I've just been with a rental firm that hires out guarding equipment to housing estates and industrial parks. They want a wheeled patrol robot for outdoor rounds. It drives itself, stops at taught places, aims two cameras from a mast, speaks to people and reports by radio. Units change site every few weeks, travel by van and are handled by people who have never seen one. Plan for 100 a year.

What they need:

- It passes gates 800 mm wide, is at most 1.3 m long, and stands in a van with 1.85 m of headroom wherever the cameras point. Mass is at most 140 kg.
- It turns round on the spot on dry paving.
- It does 1.5 m/s, also up a 15 degree ramp, and climbs a 40 mm step.
- It runs six hours on a charge at 25.6 V nominal, and draws no more than 900 W on the ramp. It recharges itself at a dock within ten hours. We design the dock too. Away from it, nothing that can be touched may be live.
- The battery can be changed with the robot on its wheels and without a hoist.
- A zoom camera and a thermal camera, 0.5 kg together, look out from at least 1.3 m. They turn all round without ever having to unwind, and tilt from 15 degrees below level to 75 above.
- It carries their satellite antenna: 146 mm across, 5/8-11 female thread, with a view of the sky.
- It stops short of a person at full speed, and a bystander can stop it by hand. A dead robot can be pushed away.
- A 150 N push at camera height doesn't tip it. Knocks are repaired in the yard with hand tools.
- Sealing is IP55.

We have our own sheet-metal, machining, welding and assembly shops. Outside suppliers do moulding, casting, forging, extrusion, gears, printing, coating, springs, rubber and circuit boards.

## Design

**What the rounds ask of it**

I aim for 110 kg, but the pieces add up to about 125 kg, so I size on 125 kg, or 1,226 N.

- Ramp with 3% rolling drag: 1,226 × (0.26 + 0.03) = 355 N, or 19 N m at each 210 mm wheel radius.
- Step, front wheels alone: 613 N × 0.123 m ÷ 2 = 38 N m each, briefly.
- Push: 150 N × 1.49 m = 224 N m of tipping moment.

**1. Turning in a dead end**

Steered front wheels can't turn on the spot. Four steered wheels can, but need four more axes and wide arches. I fix the wheels and drive the two sides against each other.

The price is scrub. With a 540 mm wheelbase, a 584 mm track and friction of 0.7, it asks 0.7 × 1,226 × 0.27 ÷ (4 × 0.292) × 0.21 = 42 N m a wheel. A 700 mm wheelbase would ask 54 N m. The 420 mm tyres leave 120 mm between them.

**2. Four drives in a 450 mm tub**

Each wheel has a 250 W, 0.8 N m motor and a 40:1 reducer: 0.8 × 40 × 0.92 = 29 N m rated, 55 N m peak. The reducer allows 35 and 70, the coupling spider 60. At 3,000 rpm the wheel does 75 rpm, or 1.65 m/s.

Straight units don't fit. The coupling bell reaches 103 mm into the tub, and motor, brake and encoder add 149 mm, which already passes the 225 mm to the middle without a reducer. Right-angle reducers let the motors stand upright, with 8 mm between opposite units.

**3. A wheel bearing that a yard can change**

A C45 axle runs in two sealed 6205 bearings, 52 mm apart, in a 6061 housing. Once the wheel, its hub and four M8 bolts are off, this cartridge comes out, while two screws of its own keep the gearmotor's bell in place. Scrub bends the axle by 0.7 × 306 N × 0.21 m = 45 N m, or 29 MPa at 25 mm diameter. Of the keys, the reducer's 5 mm one bears most, about 150 MPa under peak torque.

The tyres are the only suspension. That is simple and sturdy, but a wheel can unload on rough ground.

**4. The battery goes out underneath**

Loading from above would mean lifting 13.5 kg over a 600 mm deck and past the mast's frame. Instead the flat pack lies between the axles on a belly plate. Plate, pack and strap are 100 mm high and slide out forward under the tub's floor, which is at 110 mm. Two pins guide the pack onto its connector as a flat lifting bag raises it. Twelve M6 screws hold the plate.

The pack holds 25.6 V × 60 Ah = 1,536 Wh, which allows 256 W on average over six hours.

**5. Knocks must not reach the mast**

If the shell carried the mast, a dent would tilt the cameras. So a welded S235 tub carries drives, battery and mast, and a 2 mm 5052 shell carries only itself and small fittings such as lamps, sensors and buttons. The mast stands on a steel frame whose 18 mm bosses pass the shell in 24 mm holes. A moulded shell would need large tools for 100 a year; folded sheet needs none and can be straightened.

Steel tube bumpers bolt through the shell to posts on the tub. Short ties lead a push from the foot of each post into the tub's side.

**6. Mast and antenna**

The mast is 90 × 3 mm 6063 tube. The push gives 150 × 0.742 = 111 N m at its foot, about 4 MPa in the plain section. Its width comes from the 72 mm opening that five cable plugs need.

An antenna on the deck would sit in the mast's shade, and on top it would take the cameras' place. A braced arm holds it 395 mm behind the mast's axis, more than 95 mm clear of the turning head.

**7. Cameras that hold still without power**

A belt drive would need a brake on each axis. A steel worm on a 50-tooth bronze wheel, with a lead angle of 3.6 degrees, locks itself. The cameras' weight ahead of the tilt axis asks less than 1 N m by estimate; the stepper gives 1.6 N m at speed. A tolerance ring slips at 3.5 N m, before a hand can break teeth. There is no encoder, so a forced head points wrong until it homes again.

A 24-way slip ring allows endless turning. Four rubber buffers carry the head; across a diagonal, the 150 N push pulls 150 × 0.161 ÷ 0.164 = 147 N on one of them.

**8. Stopping for people**

A rubber edge alone can't do it: stopping from 1.5 m/s within its 14 mm of give would take 80 m/s². A laser scanner therefore watches 1 m ahead, and the edge serves at a creep. Both open a safety relay, as do three stop buttons, one on the nose and one on each side of the turret. It cuts the drives and closes the brakes, which hold 1.3 × 40 = 52 N m a wheel. One lever behind the hatch lifts all four brakes through Bowden cables, for pushing, and springs back when let go.

**9. Water and leads**

Foam seals the shell's ledges and ends, O-rings and lip seals the wheel drives and head. A filtered fan moves air through the tub. The mast's leads run inside it and unplug at its foot, and the head's at the top as well; only the antenna's lead loops outside, into the brace. The shell's leads, but for those of loudspeakers and tail panel, meet in one plug behind that blue panel. A diode keeps the dock contacts dead off the dock.

**Making, at 100 a year**

- Tub, mast frame, bumpers: S235, laser-cut, folded, sawn, turned or bent, welded and powder-coated. Frame legs and post ties, which welding closes, get vents.
- Shell: 5052, laser-cut, folded over radius tools, welded.
- Bells, housings, hubs, axles: turned. A bell's three pilots are cut in one chucking, and so are a housing's seats and pilot.
- Camera tubes and sunshields: sawn from 6063 extrusions, so their sections are constant.
- Head base and halves: A356 sand castings with 1.2 degrees of draft. Both halves are the same piece.
- Worm wheels: phosphor bronze, hobbed by radial infeed.
- Sensor cover: sintered PA12. Charging block: milled acetal. Flat gaskets: laser-cut foam and rubber.
- Bought: motors, reducers, bearings, tyres, rims, battery, electronics, cameras, lamps and connectors.

**Assembly**

1. Press the nuts into floor and bulkheads, weld and coat the tub, then set its other nuts.
2. Lower in the gearmotors, then fit the axle cartridges and wheel hubs from outside.
3. Fit drivers, fan, charging block, bump edge, electronics tray, mast frame, power panel and wheel guards.
4. Lower the finished shell, screw it from below, and plug it in through the tail.
5. Fit loudspeakers, tail panel, bumpers and wheels.
6. Plug in and bolt on the mast, then arm and antenna.
7. Build the head on the bench and fit it.
8. Raise the battery last.

Daily switchgear is behind the hatch. Work on the tray needs mast, bumpers, tail panel, loudspeakers and shell off, which is the price of a closed shell.

**Check against the brief**

- Width 702 of 800 mm over the hub caps, length 1,154 of 1,300 mm: met.
- Height 1,539 mm level, 1,654 mm at the worst tilt, under 1,850 mm: met.
- Mass 110 to 125 kg: within 140 kg by estimate, to be weighed.
- Turning on the spot: 42 N m is over the rating and under the peak, so for seconds only. To be tested hot.
- Speed 1.65 against 1.5 m/s, and ramp torque of 19 against 29 N m: met by calculation.
- Step: 38 against 55 N m; grip to be tested.
- Ramp power: 355 N × 1.5 m/s ÷ (0.92 × 0.8) + 160 W for brakes and electronics = about 885 W, but 955 W at 1.65 m/s, so the computer, which can read the slope from the inertial unit, must hold it to 1.5 m/s there. That limit isn't in the model yet, and the 15 W to spare rest on a guessed 0.8 for motor and driver: to be worked out from their curves, then tested.
- Six hours: steady driving on the level takes 1,226 × 0.03 × 1.5 ÷ (0.92 × 0.8) + 160 = 235 W of the 256 W, before ramps, turns and ageing. How much of a round is driving must be worked out, then tested.
- Charging: missed until the dock is designed. Of 10 A, the electronics take about 3 A even with silent loudspeakers, so 60 Ah needs 60 ÷ 7 = 8.6 hours plus taper. Whether that stays within ten depends on the pack's taper and on what can sleep at the dock. To be worked out: a 10 A charger, sprung contacts that meet the three strips at their lean, a guide that lines the robot up, and a switch that keeps the contacts dead until the middle strip reports the robot.
- Nothing live to touch: the diode keeps the pack's voltage off the strips; the middle, sensing strip runs to the controller, whose input must put no voltage on it; that circuit is to be worked out and tested.
- Battery change on its wheels: no hoist, but a lifting bag, and twelve screws to reach in about 100 mm of height; to be tested.
- Lens height 1,489 mm against 1,300, endless pan, tilt from -20 to +90 degrees against -15 to +75: met, though the antenna fills part of the picture when a camera looks back and down.
- Antenna: thread met. The head shades some sky ahead; reception to be tested.
- Tipping: at 110 kg the sides resist with 1,079 × 0.292 = 315 N m against 224, met. Fore and aft it holds while the centre of mass is within 60 mm of mid-wheelbase; to be weighed.
- Stopping: about 0.5 m on the level and 0.75 m down the ramp, both estimates to be tested. The scanner is listed without a safety rating: which one this stop needs must be settled, and whether such a scanner fits the hood. The scanner misses anything below its plane above the deck, and behind the robot there is only one ultrasonic sensor. Missed for someone lying in the way, and for anyone behind. A second scanner must open the same relay for someone lying. To be worked out is its place: a plane low enough, at about 150 mm, runs into the rubber edge, which stands 128 to 162 mm up, and below that the battery slides out. So are its fields: one long enough for full speed would also catch the foot of a ramp, so there the robot must slow down first and then switch to a shorter one. Backwards the controller must let the robot only creep, slowly enough to stop within the 14 mm that a rubber edge gives. A second such edge must go on its tail, on an input that the relay's override, for backing off an obstacle, doesn't bridge. Its height has to be worked out with the dock: below the charging block, which lies 174 to 248 mm up, the dock must reach over the edge, and above the block the edge passes over someone lying.
- Stop by hand: the buttons on the nose and on the turret's right wall are a reach of about 540 mm from the left. So a third sits on the turret's left wall, about 160 mm in and clear of the brake lever's swing: met.
- Pushing when dead: brakes lift while one hand holds the lever, though a locked hatch needs its key first; effort to be tested. On the 15 degree ramp it would run off with 1,226 × (0.26 − 0.03) = 282 N, so the lever doesn't latch: let go, it closes the brakes.
- Yard repair: bumpers and axle cartridges unbolt, but the shell is one weldment, so a torn one is changed whole. Partly missed. To ask the rental firm: is that enough, or must nose and sides screw on, with more joints to seal?
- IP55: to be tested.
- Van travel and new hands: lashing points and handling labels aren't in the model yet and must be added.
- Driving itself to taught places: computer and sensors are drawn, the software is still to come.

**Blind near the ground and behind, and without a dock**

The model that follows has no low scanner, no rubber edge on its tail, no dock, and no lashing points or handling labels. These hold up its release, and so do the open question of the scanner's safety rating and, until the rental firm has answered, the shell.

design.py (build123d, millimetres) builds the pieces and their assembly, and ends with product, the parts list, where each made piece names the folder of its shop programs. Its other words: bodies: what moves as one, the first standing still; joins: how the copies of a body hold; joints: a tree, each at 0 in the pose drawn; couples: gears, screws, belts and cables; rolls: how it runs on the floor; cables: drawn only; order: each copy with the way it comes from, and how far; show: about six seconds of the product at work; along: threaded on before the wire is fixed; yearly: how many are made in a year; spec: the ratings, loads, sizes and flows of such a product; drives: what moves each axis; tools: tool points with their payload; unit: two parts of one bought reducer or screw; tolerances: datums, sizes and fits that matter, by piece. Part 1 of 6:

FILE: design.py
"""Four-wheeled, skid-steered patrol robot with a pan-tilt camera head on a mast."""

import functools
import math

from build123d import *


# ---------------------------------------------------------------- helpers
X, Y, Z = Vector(1, 0, 0), Vector(0, 1, 0), Vector(0, 0, 1)
SIDES = (-1, 1)
UP = (Align.CENTER, Align.CENTER, Align.MIN)
DOWN = (Align.CENTER, Align.CENTER, Align.MAX)
FLIP = Rot(180, 0, 0)
PITCH = {3: 0.5, 4: 0.7, 5: 0.8, 6: 1.0, 8: 1.25, 10: 1.5, 16: 2.0}
CLEAR = {3: 3.4, 4: 4.5, 5: 5.5, 6: 6.6, 8: 9, 10: 11}
CLINCH = {3: (4.2, 6.3, 1.5), 4: (5.4, 7.9, 2), 5: (6.4, 8.7, 2), 6: (8.7, 11, 4)}  # hole, body, height
SUNK = 2.24  # countersunk head over thread, ISO 10642
LEAD_IN = 0.5  # chamfer of milled seats
BLIND_NUT_HOLE, BLIND_NUT_HEAD, BLIND_NUT_NECK, BLIND_NUT_L = 9, 1.5, 3.8, 14.3  # closed-end rivet nut M6, as set


def sin(a):
    return math.sin(math.radians(a))


def cos(a):
    return math.cos(math.radians(a))


def tan(a):
    return math.tan(math.radians(a))


def at(point, z=Z, x=None):
    """A place whose z axis points out of the face that it lies on."""
    return Plane(origin=point, z_dir=z, x_dir=x or (Y if abs(Vector(z).X) > 0.7 else X)).location


def grid(x, y, centre=(0, 0)):
    return [(centre[0] + i * x, centre[1] + k * y) for i in SIDES for k in SIDES]


def ring(d, count, first=0):
    return [(d / 2 * cos(first + 360 * k / count), d / 2 * sin(first + 360 * k / count)) for k in range(count)]


def on(points, z=0, frame=Location(), under=False):
    """Places at height z of a frame, facing up or, with under, down."""
    return [frame * Pos(x, y, z) * (FLIP if under else Location()) for x, y in points]


def behind(places, depth):
    """The same places on the far side of a wall."""
    return [p * Pos(0, 0, -depth) * FLIP for p in places]


def raised(places, height):
    return [p * Pos(0, 0, height) for p in places]


def within(frames, places):
    return [f * p for f in frames for p in places]


def outline(points, plane=Plane.XY):
    """A sketch through corners (x, y) or rounded corners (x, y, radius)."""
    with BuildSketch() as sketch:
        Polygon(*[p[:2] for p in points], align=None)
        for x, y, radius in [p for p in points if len(p) == 3]:
            fillet(sketch.vertices().sort_by_distance((x, y, 0))[0], radius)
    return plane * sketch.sketch


def oblong(x0, x1, y0, y1, r=0):
    return [(x, y, r) if r else (x, y) for x, y in ((x0, y0), (x1, y0), (x1, y1), (x0, y1))]


def cross(wide, low, narrow, high, r):
    """A wide oblong and a high one laid over each other, by their half sizes."""
    right = [(narrow, -high), (narrow, -low), (wide, -low), (wide, low), (narrow, low), (narrow, high)]
    return [(s * x, s * y, r) for s in (1, -1) for x, y in right]


def beside(points, t):
    """The open line that runs t to the left of the given one."""
    ways = [(Vector(b) - Vector(a)).normalized() for a, b in zip(points, points[1:])]
    lefts = [Z.cross(w) for w in ways]
    mitres = [(a + b) / (1 + a.dot(b)) for a, b in zip(lefts[:1] + lefts, lefts + lefts[-1:])]
    return [(p[0] + t * m.X, p[1] + t * m.Y) for p, m in zip(points, mitres)]


def folded(points, t, r, plane=Plane.XY):
    """The section of a bent sheet that lies left of the line, with inside radius r."""
    near, far = list(points), beside(points, t)
    for k in range(1, len(points) - 1):
        left = (Vector(points[k]) - Vector(points[k - 1])).cross(Vector(points[k + 1]) - Vector(points[k])).Z > 0
        near[k], far[k] = (*near[k], r + t * left), (*far[k], r + t * (not left))
    return outline(near + far[::-1], plane)


def half_section(points):
    """A sketch of (diameter, z) corners, to revolve about Z."""
    return outline([(p[0] / 2, *p[1:]) for p in points], Plane.XZ)


def drill(places, d, depth, point=False):
    """Holes sunk from the given places."""
    with Locations(*places):
        Cylinder(d / 2, depth, align=DOWN, mode=Mode.SUBTRACT)
    if point:
        with Locations(*behind(places, depth)):
            Cone(d / 2, 0, d / 2 / tan(59), align=UP, mode=Mode.SUBTRACT)


def bore_seat(place, d, depth):
    """A seat with its lead-in."""
    drill([place], d, depth)
    with Locations(place):
        Cone(d / 2, d / 2 + LEAD_IN, LEAD_IN, align=DOWN, mode=Mode.SUBTRACT)


def tap_drill(d):
    return round((d - PITCH[d]) * 20 + 0.01) / 20


def tap(places, d, depth):
    """Blind threads, drilled three pitches deeper."""
    drill(places, d, depth)
    drill(places, tap_drill(d), depth + 3 * PITCH[d], point=True)


def countersink(places, d, depth):
    drill(places, CLEAR[d], depth)
    with Locations(*places):
        Cone(0, SUNK * d / 2, SUNK * d / 2, align=DOWN, mode=Mode.SUBTRACT)


def block(x0, x1, y0, y1, z0, z1, mode=Mode.ADD):
    with Locations(((x0 + x1) / 2, (y0 + y1) / 2, (z0 + z1) / 2)):
        Box(abs(x1 - x0), abs(y1 - y0), abs(z1 - z0), mode=mode)


def peg(places, d, height, mode=Mode.ADD):
    with Locations(*places):
        Cylinder(d / 2, height, align=UP, mode=mode)


def keyseat(place, width, length, depth):
    """A round-ended seat, sunk from the place and lying along its x."""
    with BuildSketch(Plane(place)) as seat:
        SlotOverall(length, width)
    extrude(seat.sketch, amount=-depth, mode=Mode.SUBTRACT)


def square_tube(size, wall, r, length, start=0, end=0):
    """Stock along X from 0 to length, with mitres that lean along Y."""
    with BuildPart() as tube:
        with BuildSketch(Plane.YZ.offset(-size)):
            RectangleRounded(size, size, r)
            RectangleRounded(size - 2 * wall, size - 2 * wall, r - wall, mode=Mode.SUBTRACT)
        extrude(amount=length + 2 * size)
        ends = [(-size * tan(start), -size), (length - size * tan(end), -size), (length + size * tan(end), size), (size * tan(start), size)]
        extrude(outline(ends), amount=size, both=True, mode=Mode.INTERSECT)
    return tube.part


def sheet_over(faces, t):
    """Sheet of thickness t laid on smoothly joined faces, with square-cut edges."""
    return Solid.thicken(Shell(faces), t)


# ---------------------------------------------------------------- shell
SKIN = 2
BODY_X, SHOULDER_Z, DECK_X, DECK_Z, SHOULDER_R = 298, 530, 254, 600, 25
TAIL_Y, TAIL_LOW, TAIL_FOLD, TAIL_TOP_Y, TAIL_R = -540, 300, 538, -497, 4
NOSE_Y, NOSE_LOW, NOSE_FOLD, NOSE_TOP_Y, NOSE_R = 522, 367, 560, 395, 30
ARCH_Y, ARCH_Z, ARCH_R = 268, 180, 308
SHELL_LOW = 325
TURRET_Z, TURRET_R = 726, 16
TURRET_X, TURRET_REAR, TURRET_FRONT = (178, 132), (-486, -408), (112, -5)  # at the deck, at the top
DECK_OPENING = oblong(-165, 165, -474, 95, 20)
MAST_Y = -100
MAST_BOLTS = grid(80, 50, (0, MAST_Y))
MAST_WAY, BOSS_WAY = 72, 24  # room for the plugs under the mast, and round the bosses of its frame
ROD_AERIAL = (66, -120)
WHIP = Pos(-208, -446, DECK_Z)
SPEAKER_Z, SPEAKER_HOLE, SPEAKER_SCREWS = 460, 59, ring(71, 4, 45)
SPEAKERS = [at((s * BODY_X, 0, SPEAKER_Z), s * X) for s in SIDES]
SIDE_LAMPS = [at((s * BODY_X, 425, 510), s * X) for s in SIDES]
TAIL_LAMPS = [at((s * 227, TAIL_Y, 479), -Y, -s * X) for s in SIDES]
LAMP_D = 68
LAMP_STUDS, LAMP_STUD_L, LAMP_LEAD, LAMP_LEAD_D = [(-22, 0), (22, 0)], 10, (15, -15), 3
SONAR_Z, SONAR_D = 480, 18.4  # clears M18x1
FRONT_SONARS = [at((x, NOSE_Y, SONAR_Z), Y) for x in (-205, -70, 70, 205)]
REAR_SONAR = at((0, TAIL_Y, SONAR_Z), -Y)
POST_X, BUMPER_Z, BUMPER_BOLT = 136, 478, 26
BUMPER_FRAMES = [at((0, TAIL_Y, BUMPER_Z), -Y, X), at((0, NOSE_Y, BUMPER_Z), Y, -X)]
BUMPER_BOLTS = on(grid(POST_X, BUMPER_BOLT))
BUMPER_WAY = 20  # the bumpers stand on spacers that pass the shell in grommets


def slope(low, high, x=X):
    """A frame on the face that rises from one point to another: y runs up it."""
    way = (Vector(high) - Vector(low)).normalized()
    return at(low, x.cross(way), x)


TAIL_SLOPE = slope((0, TAIL_Y, TAIL_FOLD), (0, TAIL_TOP_Y, DECK_Z))
NOSE_SLOPE = slope((0, NOSE_Y, NOSE_FOLD), (0, NOSE_TOP_Y, DECK_Z), -X)
TURRET_BACK = slope((0, TURRET_REAR[0], DECK_Z), (0, TURRET_REAR[1], TURRET_Z))
TURRET_RIGHT = slope((TURRET_X[0], 0, DECK_Z), (TURRET_X[1], 0, TURRET_Z), Y)
TURRET_LEFT = slope((-TURRET_X[0], 0, DECK_Z), (-TURRET_X[1], 0, TURRET_Z), -Y)
TAIL_SCREWS = [at((x, TAIL_Y, 372), -Y) for x in (-260, 0, 260)] + on([(-146, 62), (146, 62)], 0, TAIL_SLOPE)
STOPS = [TURRET_RIGHT * Pos(-355, 80), NOSE_SLOPE * Pos(-190, 70), TURRET_LEFT * Pos(0, 60)]  # the left one sits ahead of the mast's frame, clear of the brake lever
START_BUTTON = TURRET_BACK * Pos(135, 61)

HATCH = TURRET_BACK * Pos(0, 67)
HATCH_W, HATCH_H, HATCH_R, HATCH_GAP = 111, 52, 18, 2  # half sizes
HATCH_SEAL, HATCH_LAP, HATCH_REBATE = (6, 5), 8, 3  # width and free height of the hollow seal, which is squeezed by a quarter
HATCH_OUT = 0.7  # the hatch's face above the turret's
HINGE_X, HINGE_Z, HINGE_YS, HINGE_NECK = 129, -9, (-34, 34), (29, 32)  # goosenecks reach round the gasket
HINGE_HOLES = {"fixed": [(HINGE_X, -11), (HINGE_X, 11)], "moving": [(79, 0), (89, 0)]}
HINGE_STUDS = {side: [(x, y + middle) for middle in HINGE_YS for x, y in holes] for side, holes in HINGE_HOLES.items()}
LOCK_X, LOCK_Y, LOCK_D, LOCK_FLATS, LOCK_CAM, LOCK_BACK = -64, 5, 19, 16, 45, 16.1
LOCK_ROSE, LOCK_KNOB = 4, (26, 16)

HOOD_X, HOOD_FRONT, HOOD_R, HOOD_BASE_T, HOOD_TOP_T, HOOD_GAP = 130, 550, 70, 5, 3, 44
HOOD_WALL_X, HOOD_WALL_REAR, HOOD_WALL_FRONT = 79, 362, 480
HOOD_SCREWS = [(x, y) for x in (-55, 55) for y in (345, 380)]
HOOD_WAY, HOOD_WAY_D = (-25, 378), 14
HOOD_VENT = at((10, HOOD_WALL_REAR, 629), -Y)
SCANNER_Y, SCANNER_SCREWS = 505, ring(56, 4, 45)

GUARD_X, LEDGE_Z, GUARD_LOW, GUARD_EDGE, GUARD_END, GUARD_Y = 228, 496, 315, 293, 242, -8
GUARD_Z = LEDGE_Z - BLIND_NUT_HEAD  # the ledges seat on the heads of their rivet nuts
GUARD_SCREWS, GUARD_SCREW_Z, GUARD_WAY_Z = (-450, -130, 130, 450), 328, 450
LAP_FOAM = 2.2  # squeezed to 1.5
SHELL_GAP, END_FOAM = 5, 7  # between shell and chassis at each end, and the foam that closes it
REAR_WINDOWS = [at((x, TAIL_Y + 2 * SKIN, 458), -Y) for x in (-188, 0, 188)]  # behind the lamps and the sonar
LAMP_WINDOW, SERVICE_WINDOW, WINDOW_LAP, REAR_FOAM = (34, 62), (118, 62), 5, 3  # half sizes
LEDGE_X, LEDGE_GASKET, LEDGE_SLOT, LEDGE_SCREWS = 230, (233, 247), (7.5, 12), [(272, y) for y in (-400, -140, 140, 400)]


def body_section(inset):
    """Across the shell, inset from its outside."""
    line = beside([(BODY_X, TAIL_LOW), (BODY_X, SHOULDER_Z), (DECK_X, DECK_Z), (-DECK_X, DECK_Z), (-BODY_X, SHOULDER_Z), (-BODY_X, TAIL_LOW)], inset)
    return outline([line[0], *[(*p, SHOULDER_R - inset) for p in line[1:-1]], line[-1]], Plane.XZ)


def body_room(inset, tail_inset, tail_shift=0):
    """The room under the shell: its section cut by the lines of nose and tail."""
    nose = beside([(NOSE_Y, TAIL_LOW), (NOSE_Y, NOSE_FOLD), (2 * NOSE_TOP_Y - NOSE_Y, 2 * DECK_Z - NOSE_FOLD)], SKIN)
    tail = beside([(2 * TAIL_TOP_Y - TAIL_Y, 2 * DECK_Z - TAIL_FOLD - tail_shift), (TAIL_Y, TAIL_FOLD - tail_shift), (TAIL_Y, TAIL_LOW)], tail_inset)
    corners = [nose[0], (*nose[1], NOSE_R - SKIN), nose[2], tail[0], (*tail[1], TAIL_R + 2 * SKIN - tail_inset), tail[2]]
    with BuildPart() as room:
        extrude(body_section(inset), amount=2 * NOSE_Y, both=True)
        extrude(outline(corners, Plane.YZ), amount=2 * BODY_X, both=True, mode=Mode.INTERSECT)
    return room.part


def facing(part, way):
    return [f for f in part.faces() if f.normal_at().dot(way) > 0.05]


def make_shell():
    room = body_room(SKIN, SKIN, SKIN)
    with BuildPart() as shell:
        add(sheet_over([f for f in room.faces() if abs(f.normal_at().Y) < 1e-6 and f.normal_at().Z > -0.5], SKIN))
        with BuildSketch(Plane.YZ):
            with Locations(*[(s * ARCH_Y, ARCH_Z) for s in SIDES]):
                Circle(ARCH_R)
            add(outline(oblong(2 * TAIL_Y, ARCH_Y, 0, SHELL_LOW)))
            add(outline(oblong(ARCH_Y, 2 * NOSE_Y, 0, NOSE_LOW)))
        extrude(amount=2 * BODY_X, both=True, mode=Mode.SUBTRACT)
        extrude(outline(DECK_OPENING, Plane.XY.offset(DECK_Z)), amount=-SKIN, mode=Mode.SUBTRACT)
        drill(SPEAKERS, SPEAKER_HOLE, SKIN)
        drill(within(SPEAKERS, on(SPEAKER_SCREWS)), CLINCH[3][0], SKIN)
        drill(SIDE_LAMPS, 12.2, SKIN)
        drill([WHIP], 6.5, SKIN)
        drill(on(HOOD_SCREWS, DECK_Z), CLEAR[4], SKIN)
        drill(on([HOOD_WAY], DECK_Z), HOOD_WAY_D, SKIN)
    return shell.part


def make_nose():
    with BuildPart() as nose:
        add(sheet_over(facing(body_room(SKIN, SKIN, SKIN), Y), SKIN))
        apron = [(-BODY_X, NOSE_LOW), (-GUARD_END - 16, NOSE_LOW), (-GUARD_END - 2, SHELL_LOW)]  # laps the tub
        extrude(outline([(-BODY_X, 0), (BODY_X, 0), *[(-x, z) for x, z in apron], *apron[::-1]], Plane.XZ), amount=-2 * NOSE_Y, mode=Mode.SUBTRACT)
        drill(FRONT_SONARS, SONAR_D, SKIN)
        drill(within(BUMPER_FRAMES[1:], BUMPER_BOLTS), BUMPER_WAY, SKIN)
        drill(STOPS[1:2], 22.3, SKIN)
    return nose.part


def rounded(half_sizes, r, grow=0):
    w, h = (size + grow for size in half_sizes)
    return oblong(-w, w, -h, h, r + grow)


def flat_ring(outside, inside, t):
    with BuildPart() as part:
        extrude(outline(outside), amount=t)
        extrude(outline(inside), amount=t, mode=Mode.SUBTRACT)
    return part.part


def window_lip(window):
    """Backs the gasket that lies in a window of the rear frame, so that the panel is screwed down on metal."""
    return flat_ring(rounded(window, 10, WINDOW_LAP), rounded(window, 10, -WINDOW_LAP), -SKIN)


def window_gasket(window):
    return flat_ring(rounded(window, 10, -0.5), rounded(window, 10, -WINDOW_LAP), REAR_FOAM)


def make_lamp_lip():
    return window_lip(LAMP_WINDOW)


def make_service_lip():
    return window_lip(SERVICE_WINDOW)


def make_lamp_gasket():
    return window_gasket(LAMP_WINDOW)


def make_service_gasket():
    return window_gasket(SERVICE_WINDOW)


def make_rear_frame():
    with BuildPart() as frame:
        add(sheet_over(facing(body_room(SKIN, SKIN), -Y), -SKIN))
        block(-BODY_X, BODY_X, 2 * TAIL_Y, 0, 0, SHELL_LOW, Mode.SUBTRACT)
        for place, window in zip(REAR_WINDOWS, (LAMP_WINDOW, SERVICE_WINDOW, LAMP_WINDOW)):
            extrude(outline(rounded(window, 10), Plane(place)), amount=SKIN, mode=Mode.SUBTRACT)
        drill(TAIL_SCREWS, CLINCH[5][0], 2 * SKIN)
        drill(within(TAIL_LAMPS, on(LAMP_STUDS[:1])), 12, 2 * SKIN)
        drill(within(BUMPER_FRAMES[:1], BUMPER_BOLTS), BUMPER_WAY, 2 * SKIN)
    return frame.part


def make_rear_panel():
    with BuildPart() as panel:
        add(sheet_over(facing(body_room(0, 0), -Y), -SKIN))
        drill(TAIL_SCREWS, CLEAR[5], SKIN)
        drill(within(BUMPER_FRAMES[:1], BUMPER_BOLTS), BUMPER_WAY + 5, SKIN)  # clears the grommets' lips
        drill(within(TAIL_LAMPS, on(LAMP_STUDS)), CLEAR[4], SKIN)
        drill(within(TAIL_LAMPS, on([LAMP_LEAD])), 8, SKIN)
        drill([REAR_SONAR], SONAR_D, SKIN)
    return panel.part


def make_lamp_pad():
    """Seals the holes behind a tail lamp, and grips its lead."""
    with BuildPart() as pad:
        Cylinder(LAMP_D / 2, RUBBER_T, align=UP)
        drill(on(LAMP_STUDS, RUBBER_T), CLEAR[4], RUBBER_T)
        drill(on([LAMP_LEAD], RUBBER_T), LAMP_LEAD_D, RUBBER_T)
    return pad.part


def hatch_outline(grow):
    w, h = HATCH_W + grow, HATCH_H + grow
    return [(-w, -h, HATCH_R + grow), (w, -h, 3 + max(grow, 0)), (w, h, 3 + max(grow, 0)), (-w, h, HATCH_R + grow)]


def turret_room():
    def profile(right, left, plane):
        line = beside([(right[0], DECK_Z), (right[1], TURRET_Z), (left[1], TURRET_Z), (left[0], DECK_Z)], SKIN)
        return outline([line[0], (*line[1], TURRET_R), (*line[2], TURRET_R), line[3]], plane)

    with BuildPart() as room:
        extrude(profile(TURRET_X, [-x for x in TURRET_X], Plane.XZ), amount=2 * NOSE_Y, both=True)
        extrude(profile(TURRET_FRONT, TURRET_REAR, Plane.YZ), amount=BODY_X, both=True, mode=Mode.INTERSECT)
        split(bisect_by=Plane.XY.offset(DECK_Z))
    return room.part


def make_turret():
    with BuildPart() as turret:
        add(sheet_over([f for f in facing(turret_room(), Z) if abs(f.normal_at().Y) < 1e-6], SKIN))
        drill(STOPS[::2], 22.3, SKIN)
        drill(on(MAST_BOLTS + [ROD_AERIAL], TURRET_Z), BOSS_WAY, SKIN)
        drill([Pos(0, MAST_Y, TURRET_Z)], MAST_WAY, SKIN)
    return turret.part


def make_turret_front():
    with BuildPart() as front:
        add(sheet_over(facing(turret_room(), Y), SKIN))
    return front.part


def make_turret_back():
    with BuildPart() as back:
        add(sheet_over(facing(turret_room(), -Y), SKIN))
        extrude(outline(hatch_outline(HATCH_GAP), Plane(HATCH)), amount=-SKIN, mode=Mode.SUBTRACT)
        drill(on(HINGE_STUDS["fixed"], 0, HATCH), 3, SKIN)
        drill([START_BUTTON], 16.2, SKIN)
    return back.part


def make_hatch():
    with BuildPart() as hatch:
        extrude(outline(hatch_outline(0)), amount=-SKIN)
        with BuildSketch():
            with Locations((LOCK_X, LOCK_Y)):
                Circle(LOCK_D / 2 + 0.1)
                Rectangle(2 * LOCK_D, LOCK_FLATS + 0.2, mode=Mode.INTERSECT)
        extrude(amount=-SKIN, mode=Mode.SUBTRACT)
        drill(on(HINGE_STUDS["moving"]), 3, SKIN)
    return hatch.part


def make_hatch_frame():
    return flat_ring(hatch_outline(10), hatch_outline(-HATCH_LAP), -SKIN)


def make_hatch_rebate():
    return flat_ring(hatch_outline(10), hatch_outline(HATCH_GAP), -HATCH_REBATE)


def make_hatch_gasket():
    """A hollow sponge profile: 0.05 N a mm of its length, or 30 N in all, close it."""
    width, height = HATCH_SEAL
    edge = (width - HATCH_LAP) / 2
    return flat_ring(hatch_outline(edge), hatch_outline(edge - width), -height)


def make_shell_ledge():
    """The shell rests on the wheel guards by these."""
    half = (NOSE_Y - TAIL_Y - 3 * SKIN) / 2
    with BuildPart() as ledge:
        extrude(outline(oblong(LEDGE_X, BODY_X - SKIN, -half, half)), amount=SKIN)
        drill(on(LEDGE_SCREWS, SKIN), BLIND_NUT_HOLE, SKIN)
    return ledge.part


def make_ledge_gasket():
    with BuildPart() as gasket:
        extrude(outline(oblong(*LEDGE_GASKET, TUB_REAR - GUARD_Y, TUB_FRONT - GUARD_Y)), amount=LAP_FOAM)
    return gasket.part


def hood_outline(rear):
    right = [(HOOD_WALL_X + 4, rear, 10), (HOOD_X, 405, 30), (HOOD_X, HOOD_FRONT, HOOD_R)]
    return right + [(-x, y, r) for x, y, r in right[::-1]]


def make_hood_base():
    with BuildPart() as base:
        extrude(outline(hood_outline(HOOD_SCREWS[0][1] - 12)), amount=HOOD_BASE_T)
        drill(on(HOOD_SCREWS, HOOD_BASE_T), 4, HOOD_BASE_T)
        drill(on([HOOD_WAY], HOOD_BASE_T), HOOD_WAY_D, HOOD_BASE_T)
        drill(on(SCANNER_SCREWS, HOOD_BASE_T, Pos(0, SCANNER_Y)), CLEAR[4], HOOD_BASE_T)
    return base.part


def make_hood_wall():
    line = [(-HOOD_WALL_X, HOOD_WALL_FRONT), (-HOOD_WALL_X, HOOD_WALL_REAR), (HOOD_WALL_X, HOOD_WALL_REAR), (HOOD_WALL_X, HOOD_WALL_FRONT)]
    with BuildPart() as wall:
        extrude(folded(line, SKIN, SKIN), amount=HOOD_GAP)
        drill([Pos(0, 0, -DECK_Z - HOOD_BASE_T) * HOOD_VENT], 12.2, SKIN)
    return wall.part


def make_hood_top():
    with BuildPart() as top:
        extrude(outline(hood_outline(HOOD_WALL_REAR - 6)), amount=HOOD_TOP_T)
    return top.part


BUMPER_D, BUMPER_WALL, BUMPER_GAP = 20, 1.5, 1
REAR_LOOP, FRONT_LOOP = (634, 108, 34), (620, 92, 30)  # width, height and corner radius of the centre line
STRAP_W, STRAP_L, STRAP_T = 30, 116, 4
BUMPER_SPACER = (9, 14, 21.5)  # bore, diameter and length: the rear bumper stands out beyond the disc antenna


def bumper_loop(width, height, r):
    """One tube, butt-welded in the middle of its lower run."""
    w, h, gap = width / 2, height / 2, BUMPER_GAP / 2
    with BuildPart() as loop:
        with BuildLine() as path:
            FilletPolyline((gap, -h), (w, -h), (w, h), (-w, h), (-w, -h), (-gap, -h), radius=r)
        with BuildSketch(Plane((gap, -h, 0), z_dir=X)):
            Circle(BUMPER_D / 2)
            Circle(BUMPER_D / 2 - BUMPER_WALL, mode=Mode.SUBTRACT)
        sweep(path=path.wire())
    return loop.part


def make_rear_bumper():
    return bumper_loop(*REAR_LOOP)


def make_front_bumper():
    return bumper_loop(*FRONT_LOOP)


def make_bumper_strap():
    with BuildPart() as strap:
        with BuildSketch():
            RectangleRounded(STRAP_W, STRAP_L, 3)
        extrude(amount=STRAP_T)
        drill(on([(0, s * BUMPER_BOLT) for s in SIDES], STRAP_T), CLEAR[8], STRAP_T)
    return strap.part


def make_bumper_spacer():
    return make_ring(*BUMPER_SPACER)


AXLE_Y, AXLE_Z = 270, 210
TUB_X, SIDE_T, FLOOR_T, FLOOR_Z, RIM_Z, KNEE_Z, TUB_SLOPE = GUARD_X, 3, 2, 110, 340, 305, 102
TUB_IN = TUB_X - SIDE_T
RIVET_HEAD = 1.5
POST, POST_WALL, POST_R, POST_LOW, POST_TOP = 30, 1.5, 3, 308, 524
TUB_REAR, TUB_FRONT = TAIL_Y + 2 * SKIN + SHELL_GAP, NOSE_Y - SKIN - SHELL_GAP
POST_FACES = (TUB_REAR + FLOOR_T, TUB_FRONT - FLOOR_T)
TIE_L, TIE_VENT_D = TUB_IN - POST_X - POST / 2, 5
TUB_LINE = [(TUB_REAR, RIM_Z), (TUB_REAR, KNEE_Z), (TUB_REAR + TUB_SLOPE, FLOOR_Z), (TUB_FRONT - TUB_SLOPE, FLOOR_Z), (TUB_FRONT, KNEE_Z), (TUB_FRONT, RIM_Z)]
REAR_SLOPE = slope((0, *TUB_LINE[2]), (0, *TUB_LINE[1]))
FRONT_SLOPE = slope((0, *TUB_LINE[3]), (0, *TUB_LINE[4]), -X)
BULKHEAD_Y, BULKHEAD_FLANGE, SEAT_Y = 200, 40, 183
BULKHEAD_WAYS, BULKHEAD_WAY_D = [(s * 150, 285) for s in SIDES], 40
AIR_WAYS, LIMBER_X = [(-110, 110, 250, 315), (-190, -75, 135, 240), (75, 190, 135, 240)], 150
FOOT_X, MOUNT_X = 200, 130
VENTS = [FRONT_SLOPE * Pos(0, 120), at((0, -360, FLOOR_Z), -Z)]
VENT_D, VENT_SCREWS, VENT_MAT = 76, grid(35.75, 35.75), (82, 4)  # 80 mm fan
FAN = VENTS[0] * Rot(0, 0, 45)  # on screws of its own, beside the filter, so that it stays when the mat is changed
DRIVER_Z, DRIVER_SCREWS = 200, grid(62, 40)
DRIVERS = [at((s * TUB_IN, 0, DRIVER_Z), -s * X, -s * Y) for s in SIDES]
STRIP_Z, STRIP_Y, STRIP_L, STRIP_ARM_X, STRIP_SCREWS = 145, 522, 690, 150, (-280, -80, 80, 280)
STRIP_LEAN = math.degrees(math.atan2(TUB_SLOPE, KNEE_Z - FLOOR_Z))
STRIP_ARM_L = STRIP_Y - TUB_LINE[3][0] - (STRIP_Z - FLOOR_Z) * tan(STRIP_LEAN)
STRIP_WAY = FRONT_SLOPE * Pos(-STRIP_ARM_X, (STRIP_Z - FLOOR_Z) / cos(STRIP_LEAN))
CHARGER = REAR_SLOPE * Pos(0, 118)
CHARGER_W, CHARGER_H, CHARGER_SCREWS, CHARGER_FOAM, CHARGER_SEAT = 260, 76, grid(118, 26), 2, 1.4
CONTACT_WAY, CONTACT_SEAL, CONTACT_RING = (60, 26), (73, 40), (11, 1.2)  # opening in the tub, the gasket's seat round it, and that of each screw's O-ring
CONTACT_L, CONTACT_W, CONTACT_T, CONTACT_ROWS, CONTACT_SCREW = 200, 14, 4, (-22, 0, 22), 85
CONTACT_SLEEVE, CONTACT_BORE = (4.2, 7, 10), 7.2  # strip, brass sleeve, washer and ring terminal are clamped metal on metal
CHARGER_T = CONTACT_T - 1 + CONTACT_SLEEVE[2] + CHARGER_SEAT
CONTACT_SEATS = [Pos(s * CONTACT_SCREW, 0) * Rot(0, 0, 90) * FLIP for s in SIDES]
CONTACT_RINGS = on([(s * CONTACT_SCREW, y) for y in CONTACT_ROWS for s in SIDES], CHARGER_T - CONTACT_T + 1)
BATTERY_W, BATTERY_L, BATTERY_H = 310, 300, 90  # eight cells lying flat: with plate and strap it is 100 high, and passes under the tub
BELLY_WAY, BELLY_PLATE, BELLY_T, BELLY_GAP = (188, 160), (218, 190), 3, BLIND_NUT_HEAD  # half sizes; the plate seats on the heads of its rivet nuts
BELLY_SCREWS = grid(208, 180) + grid(208, 60) + grid(70, 180)
BELLY_EAR, BELLY_TONGUE, HAND_HOLE = (164, 128), (68, 234), (26, 100)
GUIDE_PINS, GUIDE_PIN = [(s * 177, 145) for s in SIDES], (8, 22)  # only the two front ears are pierced: a pack turned round stops on the rear ones
BELLY_Z = FLOOR_Z - BELLY_GAP
BATTERY_Z = BELLY_Z + FLOOR_T
DIODE, DIODE_SCREWS = at((30, -BULKHEAD_Y, 132), -Y), [(-22, 0), (22, 0)]
CRADLE_X, CRADLE_H, CRADLE_EDGE, CRADLE_SCREWS = BATTERY_W / 2 + 3, 40, 184, grid(173, 14)
PAD_T, PAD_GAP, BATTERY_STRAP_W = 4, 3.4, 50
SHELF_X, SHELF_Z, SHELF_T = 64, 204, 3  # the pack plugs itself in as it rises
CONNECTOR_Y, CONNECTOR_NOSE, CONNECTOR_DEPTH, CONNECTOR_H, CONNECTOR_SCREWS = -122, (41.5, 11.5), 12, 22, [(-54, 0), (54, 0)]
CONNECTOR = Pos(0, CONNECTOR_Y, SHELF_Z + SHELF_T)
HARNESS, HARNESS_SCREWS, COAX_SOCKET = at((POST / 2 - POST_X + SHELF_T, -445, 448), X, Y), grid(38, 13), (0, -34)  # behind the service window

HOUSING_PILOT, FLANGE_D, FLANGE_T, HOUSING_BOLTS = 66, 116, 10, ring(98, 4, 45)
BELL_PILOT, BELL_SCREWS = 72, ring(98, 2, 90)  # these keep the gearmotor in place while its axle cartridge is out
DRIVES = [at((s * TUB_X, k * AXLE_Y, AXLE_Z), s * X, s * Y) for s in SIDES for k in SIDES]  # z points out along the axle, y up


def make_tub_floor():
    with BuildPart() as floor:
        extrude(folded(TUB_LINE, FLOOR_T, FLOOR_T, Plane.YZ), amount=TUB_IN, both=True)
        drill(VENTS, VENT_D, FLOOR_T)
        drill(on(VENT_SCREWS, 0, FAN), CLEAR[4], FLOOR_T)
        drill(within(VENTS, on(VENT_SCREWS)), CLINCH[4][0], FLOOR_T)
        drill(on(CHARGER_SCREWS, 0, CHARGER), CLINCH[5][0], FLOOR_T)
        for seat in within([CHARGER], CONTACT_SEATS):
            keyseat(seat * Pos(0, 0, FLOOR_T), *CONTACT_WAY[::-1], FLOOR_T)
        extrude(outline(cross(BELLY_WAY[0], *BELLY_EAR[::-1], BELLY_WAY[1], 6), Plane.XY.offset(FLOOR_Z)), amount=FLOOR_T, mode=Mode.SUBTRACT)
        drill(on(GUIDE_PINS, FLOOR_Z, under=True), GUIDE_PIN[0] + 0.8, FLOOR_T)
        drill(on(BELLY_SCREWS, FLOOR_Z, under=True), BLIND_NUT_HOLE, FLOOR_T)
        drill([STRIP_WAY], 18, FLOOR_T)
    return floor.part


def make_tub_side():
    """Flat: its x is the robot's y, its y the height."""
    with BuildPart() as side:
        extrude(outline([TUB_LINE[0], *[(*p, 2 * FLOOR_T) for p in TUB_LINE[1:-1]], TUB_LINE[-1]]), amount=SIDE_T)
        axles = on([(s * AXLE_Y, AXLE_Z) for s in SIDES], SIDE_T)
        drill(axles, BELL_PILOT + 0.4, SIDE_T)
        drill(within(axles, on(BELL_SCREWS)), CLEAR[5], SIDE_T)
        drill(within(axles, on(HOUSING_BOLTS)), CLEAR[8], SIDE_T)
        drill(on(DRIVER_SCREWS, SIDE_T, Pos(0, DRIVER_Z)), CLEAR[4], SIDE_T)
        drill(on([(GUARD_Y + y, GUARD_SCREW_Z) for y in GUARD_SCREWS], SIDE_T), CLINCH[5][0], SIDE_T)
    return side.part


def make_bulkhead():
    line = [(BULKHEAD_Y, FLOOR_Z + FLOOR_T), (BULKHEAD_Y, RIM_Z), (BULKHEAD_Y - BULKHEAD_FLANGE, RIM_Z)]
    with BuildPart() as bulkhead:
        extrude(folded(line, FLOOR_T, FLOOR_T, Plane.YZ), amount=TUB_IN, both=True)
        drill([at((x, BULKHEAD_Y, z), Y) for x, z in BULKHEAD_WAYS], BULKHEAD_WAY_D, FLOOR_T)
        for way in AIR_WAYS:
            extrude(outline(oblong(*way, 20), Plane.XZ), amount=-2 * BULKHEAD_Y, mode=Mode.SUBTRACT)
        drill([at((s * LIMBER_X, BULKHEAD_Y, FLOOR_Z + FLOOR_T), Y) for s in SIDES], 16, FLOOR_T)  # the battery bay drains to the floor vent
        drill(on([(s * x, SEAT_Y) for s in SIDES for x in (FOOT_X, MOUNT_X)], RIM_Z), CLINCH[6][0], FLOOR_T)
        drill(on(DIODE_SCREWS, 0, Rot(0, 0, 180) * DIODE), CLEAR[4], FLOOR_T)
    return bulkhead.part


POST_HOLES = [Pos(BUMPER_Z + s * BUMPER_BOLT - POST_LOW, 0, POST / 2) for s in SIDES]
RIVET_D = 11


def make_bumper_post():
    with BuildPart() as post:
        add(square_tube(POST, POST_WALL, POST_R, POST_TOP - POST_LOW))
        drill(POST_HOLES, RIVET_D, POST_WALL)
    return post.part


TIE_VENT = Pos(TIE_L / 2, 0, POST / 2)  # faces down, and drains


def make_post_tie():
    """Lies along the tub's rim, and leads a push on the bumper from the foot of a post into the tub's side."""
    with BuildPart() as tie:
        add(square_tube(POST, POST_WALL, POST_R, TIE_L))
        drill([TIE_VENT], TIE_VENT_D, POST_WALL)
    return tie.part


def make_strip_arm():
    return square_tube(POST, POST_WALL, POST_R, STRIP_ARM_L, STRIP_LEAN)


CARRIER_HOLES = on([(STRIP_L / 2 + x, 0) for x in STRIP_SCREWS], POST / 2)
CARRIER_WAYS = on([(STRIP_L / 2 + s * STRIP_ARM_X, 0) for s in SIDES], POST / 2)


def make_strip_carrier():
    with BuildPart() as carrier:
        add(square_tube(POST, POST_WALL, POST_R, STRIP_L))
        drill(CARRIER_HOLES, CLEAR[5], POST)
        drill(CARRIER_HOLES, 12, POST_WALL)
        drill(CARRIER_WAYS, 20, POST)
    return carrier.part


def make_belly_plate():
    """Carries the battery, which is let down with it to the floor and drawn out forward by a hand hole."""
    with BuildPart() as plate:
        extrude(outline(cross(*BELLY_PLATE, *BELLY_TONGUE, 10)), amount=-BELLY_T)
        drill(on(BELLY_SCREWS), CLEAR[6], BELLY_T)
        drill(on(GUIDE_PINS), CLEAR[4], BELLY_T)
        for s in SIDES:
            keyseat(Pos(0, s * (BELLY_TONGUE[1] - HAND_HOLE[0])), *HAND_HOLE, BELLY_T)
    return plate.part


def make_connector_shelf():
    line = [(-BULKHEAD_Y + FLOOR_T, SHELF_Z + 32), (-BULKHEAD_Y + FLOOR_T, SHELF_Z), (CONNECTOR_Y + 22, SHELF_Z)]
    with BuildPart() as shelf:
        extrude(folded(line, SHELF_T, SHELF_T, Plane.YZ), amount=SHELF_X, both=True)
        extrude(outline(rounded(CONNECTOR_NOSE, 3, 1), Plane(CONNECTOR)), amount=-SHELF_T, mode=Mode.SUBTRACT)
        drill(on(CONNECTOR_SCREWS, 0, CONNECTOR), 4, SHELF_T)
    return shelf.part


def make_harness_bracket():
    with BuildPart() as bracket:
        extrude(outline(oblong(-78, 48, -44, 22, 4)), amount=-SHELF_T)
        drill(on(HARNESS_SCREWS), CLEAR[4], SHELF_T)
        drill(on([COAX_SOCKET]), 6.5, SHELF_T)
    return bracket.part


def make_belly_gasket():
    return flat_ring(rounded(BELLY_WAY, 6, 11), rounded(BELLY_WAY, 6, 1), LAP_FOAM)


def make_battery_tray():
    x, y, edge = CRADLE_X, BATTERY_L / 2 + 3, CRADLE_EDGE
    with BuildPart() as tray:
        extrude(folded([(-edge, CRADLE_H - FLOOR_T), (-x, CRADLE_H - FLOOR_T), (-x, 0), (x, 0), (x, CRADLE_H - FLOOR_T), (edge, CRADLE_H - FLOOR_T)], FLOOR_T, FLOOR_T, Plane.XZ), amount=BATTERY_STRAP_W / 2 + 10, both=True)
        extrude(folded([(-y, 22), (-y, 0), (y, 0), (y, 22)], FLOOR_T, FLOOR_T, Plane.YZ), amount=60, both=True)
        drill(on(CRADLE_SCREWS, CRADLE_H), CLINCH[6][0], FLOOR_T)
    return tray.part


def make_battery_strap():
    x, edge, top = CRADLE_X - FLOOR_T, CRADLE_EDGE, FLOOR_T + BATTERY_H + PAD_GAP - CRADLE_H
    with BuildPart() as strap:
        extrude(folded([(-edge, 0), (-x, 0), (-x, top), (x, top), (x, 0), (edge, 0)], FLOOR_T, FLOOR_T, Plane.XZ), amount=BATTERY_STRAP_W / 2, both=True)
        drill(on(CRADLE_SCREWS, FLOOR_T), CLEAR[6], FLOOR_T)
    return strap.part


def make_battery_pad():
    with BuildPart() as pad:
        with BuildSketch():
            RectangleRounded(BATTERY_W - 16, BATTERY_STRAP_W - 6, 5)
        extrude(amount=PAD_T)
    return pad.part


GUARDS = [Pos(0, GUARD_Y) * Rot(0, 0, a) for a in (180, 0)]
GUARD_HOLES = [at((GUARD_X + SKIN, y, GUARD_SCREW_Z), X) for y in GUARD_SCREWS]
GUARD_WAY = at((GUARD_X + SKIN, 0, GUARD_WAY_Z), X)
LEDGE_SEATS = on(LEDGE_SCREWS, GUARD_Z)


def make_wheel_guard():
    half = (TUB_FRONT - TUB_REAR) / 2
    with BuildPart() as guard:
        extrude(folded([(GUARD_EDGE, GUARD_Z), (GUARD_X, GUARD_Z), (GUARD_X, GUARD_LOW)], SKIN, SKIN, Plane.XZ), amount=half, both=True)
        for s in SIDES:  # room for the end bends, and for the nuts of the rear frame
            block(0, BODY_X, s * (half - 3 * SKIN), s * half, GUARD_LOW, GUARD_Z - 3 * SKIN, Mode.SUBTRACT)
            block(GUARD_END + 6, BODY_X, s * (half - SKIN), s * half, GUARD_LOW, GUARD_Z, Mode.SUBTRACT)
        ends = [(GUARD_END, half), (GUARD_X, half), (GUARD_X, -half), (GUARD_END, -half)]
        extrude(folded(ends, SKIN, SKIN, Plane.XY.offset(GUARD_LOW)), amount=GUARD_Z - GUARD_LOW - 3 * SKIN - 1)
        drill(GUARD_HOLES, CLEAR[5], SKIN)
        drill([GUARD_WAY], 16, SKIN)
        for seat in LEDGE_SEATS:
            keyseat(seat * Rot(0, 0, 90), *LEDGE_SLOT, SKIN)
    return guard.part


def make_end_seal():
    """Foam between the shell's ends and those of tub and guards, tucked in from below and from the wheel arches once the shell is down."""
    right = [(GUARD_END, SHELL_LOW + 1), (GUARD_END, LEDGE_Z), (GUARD_X, LEDGE_Z), (GUARD_X, RIM_Z, 3)]
    with BuildPart() as seal:
        extrude(outline(right + [(-p[0], *p[1:]) for p in right[::-1]]), amount=END_FOAM)
    return seal.part


def make_charging_block():
    with BuildPart() as holder:
        with BuildSketch():
            RectangleRounded(CHARGER_W, CHARGER_H, 8)
        extrude(amount=CHARGER_T)
        for y in CONTACT_ROWS:
            keyseat(Pos(0, y, CHARGER_T), CONTACT_W + 0.4, CONTACT_L + 0.4, CONTACT_T - 1)
            drill(on([(s * CONTACT_SCREW, y) for s in SIDES], CHARGER_T), CONTACT_BORE, CHARGER_T)
        drill(CONTACT_RINGS, *CONTACT_RING)
        drill(on(CHARGER_SCREWS, CHARGER_T), CLEAR[5], CHARGER_T)
        drill(on(CHARGER_SCREWS, CHARGER_T), 10, 6)
        for seat in CONTACT_SEATS:
            keyseat(seat, *CONTACT_SEAL[::-1], CHARGER_SEAT)
    return holder.part


def make_charging_gasket():
    with BuildPart() as gasket:
        with BuildSketch():
            SlotOverall(*[size - 1 for size in CONTACT_SEAL])
            SlotOverall(*[size + 1 for size in CONTACT_WAY], mode=Mode.SUBTRACT)
        extrude(amount=CHARGER_FOAM)
    return gasket.part


CONTACT_HOLES = on([(s * CONTACT_SCREW, 0) for s in SIDES], CONTACT_T)


def make_charging_strip():
    with BuildPart() as strip:
        with BuildSketch():
            SlotOverall(CONTACT_L, CONTACT_W)
        extrude(amount=CONTACT_T)
        countersink(CONTACT_HOLES, 4, CONTACT_T)
    return strip.part


# ---------------------------------------------------------------- mast frame and trays
ANGLE, ANGLE_T, ANGLE_L, ANGLE_X = 40, 3, 396, 223
LEG, LEG_WALL, LEG_R, LEG_TOP_X, LEG_YS = 25, 2, 3, 85, (MAST_Y - 58, MAST_Y + 58)
FRAME_Z, FRAME_T, FRAME_W, FRAME_L = 712, 6, 220, 160
LEG_RISE, LEG_RUN = FRAME_Z - FRAME_T - RIM_Z - ANGLE_T, FOOT_X - LEG_TOP_X
LEG_L, LEG_LEAN = math.hypot(LEG_RISE, LEG_RUN), math.degrees(math.atan2(LEG_RUN, LEG_RISE))
LEG_VENT = Pos(60, 0, LEG / 2)
GASKET_T, GASKET_GAP = 9, 6
FOOT_Z = TURRET_Z + GASKET_GAP
BOSS_D, BOSS_H = 18, FOOT_Z - FRAME_Z
FOOT_HOLES = [at((ANGLE_L / 2 + s * SEAT_Y, ANGLE_X - FOOT_X, ANGLE_T)) for s in SIDES]
FRAME_SOCKETS, FRAME_WINDOWS, ROD_WAY = on(ring(44, 5, 90), 0, Pos(0, MAST_Y)), [(-55, 55, -60, -34), (-96, -46, -126, -74)], 18  # sockets M16 x 1.5
PANEL_X, PANEL_Y, PANEL_LOW, PANEL_T, PANEL_SCREWS = (-105, 85), -290, 615, 4, grid(46, 12, (-6, -159))
LEVER, LEVER_W, LEVER_SCREWS, LEVER_PIVOT, LEVER_L, LEVER_SWING = at((-118, PANEL_Y, 640), -Y), 26, [(0, 24), (0, 42)], 17, 112, 30
LEVER_WIRES = (-9, -3, 3, 9)
RAIL = at((sum(PANEL_X) / 2, PANEL_Y, 655), -Y)
RAIL_L, RAIL_SCREWS = 186, [(-75, 0), (75, 0)]
TRAY_Z, TRAY_X, TRAY_Y, TRAY_LIP = 362, 160, 215, 16
TRAY_MOUNTS = grid(MOUNT_X, SEAT_Y)
# name: middle on the tray, size, tapped holes (M4) under it, sockets on top
UNITS = {
    "Computer": ((-15, 137), (190, 125, 55), grid(80, 48), [(x, -52) for x in (-75, -45, -15, 15, 45, 75, -60)]),
    "Router": ((117, 95), (56, 110, 30), [(-16, -42), (16, 42)], [(14, y) for y in (-42, -25, -8, 9, 26, 43)] + [(-6, -25)]),
    "Inertial unit": ((25, 15), (40, 40, 22), [(-13, -13), (13, 13)], [(0, -10), (0, 10)]),
    "Satellite receiver": ((102, -12), (80, 60, 28), [(-30, -20), (30, 20)], [(-25, 18), (-25, -16), (0, -16)]),
    "Amplifier": ((102, -100), (80, 56, 28), [(-30, -18), (30, 18)], [(x, -17) for x in (-27, -9, 9, 27)]),
    "Converter 12 V": ((-80, -120), (74, 74, 32), [(-27, -27), (27, 27)], [(-25, -26), (25, -26)]),
    "Branch breaker": ((50, -186), (104, 44, 26), [(-42, -12), (42, 12)], [(x, 0) for x in (-40, -24, -8, 8, 24, 40)]),
    "Converter 5 V": ((5, -120), (74, 74, 32), [(-27, -27), (27, 27)], [(-25, -26), (8, 26), (25, 26)]),
}
SOCKET_H = 9
CONTROLLER, CONTROLLER_W, CONTROLLER_L, CONTROLLER_HOLES, BOARD_T = (-75, 5), 120, 84, grid(55, 37), 1.6
STANDOFF_L, PLUG_H = 10, 6
CONTROLLER_PLUGS = {
    **{name: (x, 35) for name, x in (("Sonar 1", -42), ("Sonar 2", -30), ("Sonar 3", -18), ("Sonar 4", -6), ("Left side lamp", 4), ("Right side lamp", 12), ("Fan", 20), ("Right driver", 30), ("Computer", 41))},
    **{name: (x, -35) for name, x in (("Supply", -43), ("Head", -30), ("Air sensor", -16.5), ("Sonar 5", -4), ("Left tail lamp", 6), ("Right tail lamp", 14), ("Start", 25), ("Relay", 39))},
    "Left driver": (-53, 10), "Dock": (-53, -10),
}


def make_frame_foot():
    with BuildPart() as foot:
        extrude(outline([(0, 0), (ANGLE, 0), (ANGLE, ANGLE_T), (ANGLE_T, ANGLE_T), (ANGLE_T, ANGLE), (0, ANGLE)], Plane.YZ), amount=ANGLE_L)
        drill(FOOT_HOLES, CLEAR[6], ANGLE_T)
    return foot.part


def make_frame_leg():
    with BuildPart() as leg:
        add(square_tube(LEG, LEG_WALL, LEG_R, LEG_L, -LEG_LEAN, -LEG_LEAN))
        drill([LEG_VENT], 4, LEG_WALL)
    return leg.part


def make_frame_top():
    with BuildPart() as top:
        extrude(outline(oblong(-FRAME_W / 2, FRAME_W / 2, MAST_Y - FRAME_L / 2, MAST_Y + FRAME_L / 2, 8)), amount=-FRAME_T)
        for window in FRAME_WINDOWS:
            extrude(outline(oblong(*window, 10)), amount=-FRAME_T, mode=Mode.SUBTRACT)
        drill(FRAME_SOCKETS, 16, FRAME_T)
        drill(on([ROD_AERIAL]), ROD_WAY, FRAME_T)
        drill(on(PANEL_SCREWS), 5, FRAME_T)
    return top.part


BOSS_OUT = [(BOSS_D, 0), (BOSS_D, BOSS_H - 1), (BOSS_D - 2, BOSS_H)]


def make_frame_boss():
    with BuildPart() as boss:
        revolve(half_section([(8, 0), *BOSS_OUT, (8, BOSS_H)]))
    return boss.part


def make_power_panel():
    """Thick, and clamped by two rows of screws: with its switchgear it rings at about 30 Hz, three times the tyres' bounce."""
    (x0, y0), (x1, y1), top = PANEL_SCREWS[0], PANEL_SCREWS[-1], FRAME_Z + PANEL_T
    with BuildPart() as panel:
        extrude(folded([(y0 + 6, top), (PANEL_Y, top), (PANEL_Y, PANEL_LOW)], PANEL_T, PANEL_T, Plane.YZ.offset(PANEL_X[0])), amount=PANEL_X[1] - PANEL_X[0])
        block(x0 - 10, x1 + 10, y0, y1 + 10, FRAME_Z, top)  # tongue between the bosses
        block(LEVER.position.X - LEVER_W / 2, PANEL_X[0], PANEL_Y, PANEL_Y + PANEL_T, PANEL_LOW, PANEL_LOW + 77)  # ear for the release lever
        drill(on(PANEL_SCREWS, top) + on(LEVER_SCREWS, 0, LEVER), CLEAR[5], PANEL_T)
        drill(on(RAIL_SCREWS, 0, RAIL), CLINCH[4][0], PANEL_T)
    return panel.part


UNIT_SCREWS = [(c[0] + x, c[1] + y) for c, _, holes, _ in UNITS.values() for x, y in holes]


def make_electronics_tray():
    with BuildPart() as tray:
        extrude(folded([(TRAY_X, -TRAY_LIP), (TRAY_X, 0), (-TRAY_X, 0), (-TRAY_X, -TRAY_LIP)], SKIN, SKIN, Plane.XZ), amount=TRAY_Y, both=True)
        drill(on(TRAY_MOUNTS), CLEAR[6], SKIN)
        drill(on(UNIT_SCREWS), CLEAR[4], SKIN)
        drill(on(CONTROLLER_HOLES, 0, Pos(*CONTROLLER)), CLINCH[3][0], SKIN)
    return tray.part


def make_controller_board():
    with BuildPart() as board:
        extrude(outline(oblong(-CONTROLLER_W / 2, CONTROLLER_W / 2, -CONTROLLER_L / 2, CONTROLLER_L / 2, 3)), amount=BOARD_T)
        drill(on(CONTROLLER_HOLES, BOARD_T), 3.2, BOARD_T)
    return board.part


# ---------------------------------------------------------------- wheel drive, z = 0 at the tub's outside; but for the wheel
WHEEL_BEARING = (25, 52, 15)  # 6205
INNER_BEARING_Z, OUTER_BEARING_Z, HOUSING_END, HOUSING_D = -12, 40, 65, 66
BEARING_END = OUTER_BEARING_Z + WHEEL_BEARING[2]
SPACER_L = OUTER_BEARING_Z - INNER_BEARING_Z - WHEEL_BEARING[2]
WHEEL_SEAL = (30, 47, 7)

HOUSING_START, CIRCLIP_GROOVE = -19, (55, 2.15)  # DIN 472 52 x 2
RING_GROOVES, BELL_RIM = [(78.4, 84, 1.5), (110.6, 116.2, 1.5)], 120  # O-rings 78 x 2 and 110 x 2, inside and outside the bolts, stretched so that they stay in
PILOT_GROOVE = (63, -9, -6.2)  # O-ring 63 x 2, between housing and bell
HUB_Z, HUB_FACE, HUB_END, HUB_D, HUB_PILOT, STUDS = 67, 82, 94, 124, 56, ring(100, 4, 45)
HUB_WASHER = (17, 40, 6)  # DIN 7349
HUB_KEY, AXLE_KEY, REDUCER_KEY = (8, 7, 22, 4), (6, 6, 28, 3.5), (5, 5, 28, 3)  # DIN 6885: width, height, length, depth in the shaft
COUPLING_D, COUPLING_NECK, COUPLING_L, COUPLING_GAP, COUPLING_PLAY = 55, 40, 30, 18, 2  # jaw coupling size 24, steel hubs: 150 MPa on the smaller key at 55 N m
AXLE_END, AXLE_STUB, AXLE_TIP = -53, 20, 120
REDUCER_END = AXLE_END - COUPLING_GAP
BELL_END, BELL_D, BELL_WALL, BELL_FLANGE, REDUCER_PILOT, REDUCER_BOLTS = -106, 84, 4, 13, 50, ring(70, 4, 45)
BELL_ACCESS = at((0, BELL_D / 2, REDUCER_END - COUPLING_L / 2), Y)
BELL_WAIST, BELL_TIP = (70, -78, -28), -0.5
REDUCER_AXIS, REDUCER_TOP, REDUCER_SHAFT, RATIO = -194, 62, 16, 40
MOTOR_SIZE, MOTOR_L, MOTOR_SHAFT, BRAKE_L, ENCODER_L = 60, 100, 14, 29, 20
MOTOR = at((0, REDUCER_TOP, REDUCER_AXIS), Y, -Z)
MOTOR_SOCKETS = [at((-40, 0, MOTOR_L - 25), -X), at((-36, 0, MOTOR_L + 20), -X), at((-32, 0, MOTOR_L + BRAKE_L + 10), -X)]  # windings, brake, encoder
COLLAR_SCREW = at((10, 3.5, -12), Y)
RELEASE_PIVOT, RELEASE_EYE, RELEASE_SWING = (0, 19, 13.5), 44, 10  # each brake's release arm
TYRE_R, TYRE_W, TYRE_Z, BEAD_D, RIM_D, RIM_W = AXLE_Z, 108, 64, 203, 238, 92

HOUSING_OUT = [(HOUSING_PILOT - 2, HOUSING_START), (HOUSING_PILOT - 0.04, HOUSING_START + 1), (HOUSING_PILOT - 0.04, 0), (FLANGE_D - 1, 0), (FLANGE_D, 0.5),
               (FLANGE_D, FLANGE_T - 0.5), (FLANGE_D - 1, FLANGE_T), (HOUSING_D + 4, FLANGE_T), (HOUSING_D, FLANGE_T + 2), (HOUSING_D, HOUSING_END - 1), (HOUSING_D - 2, HOUSING_END)]
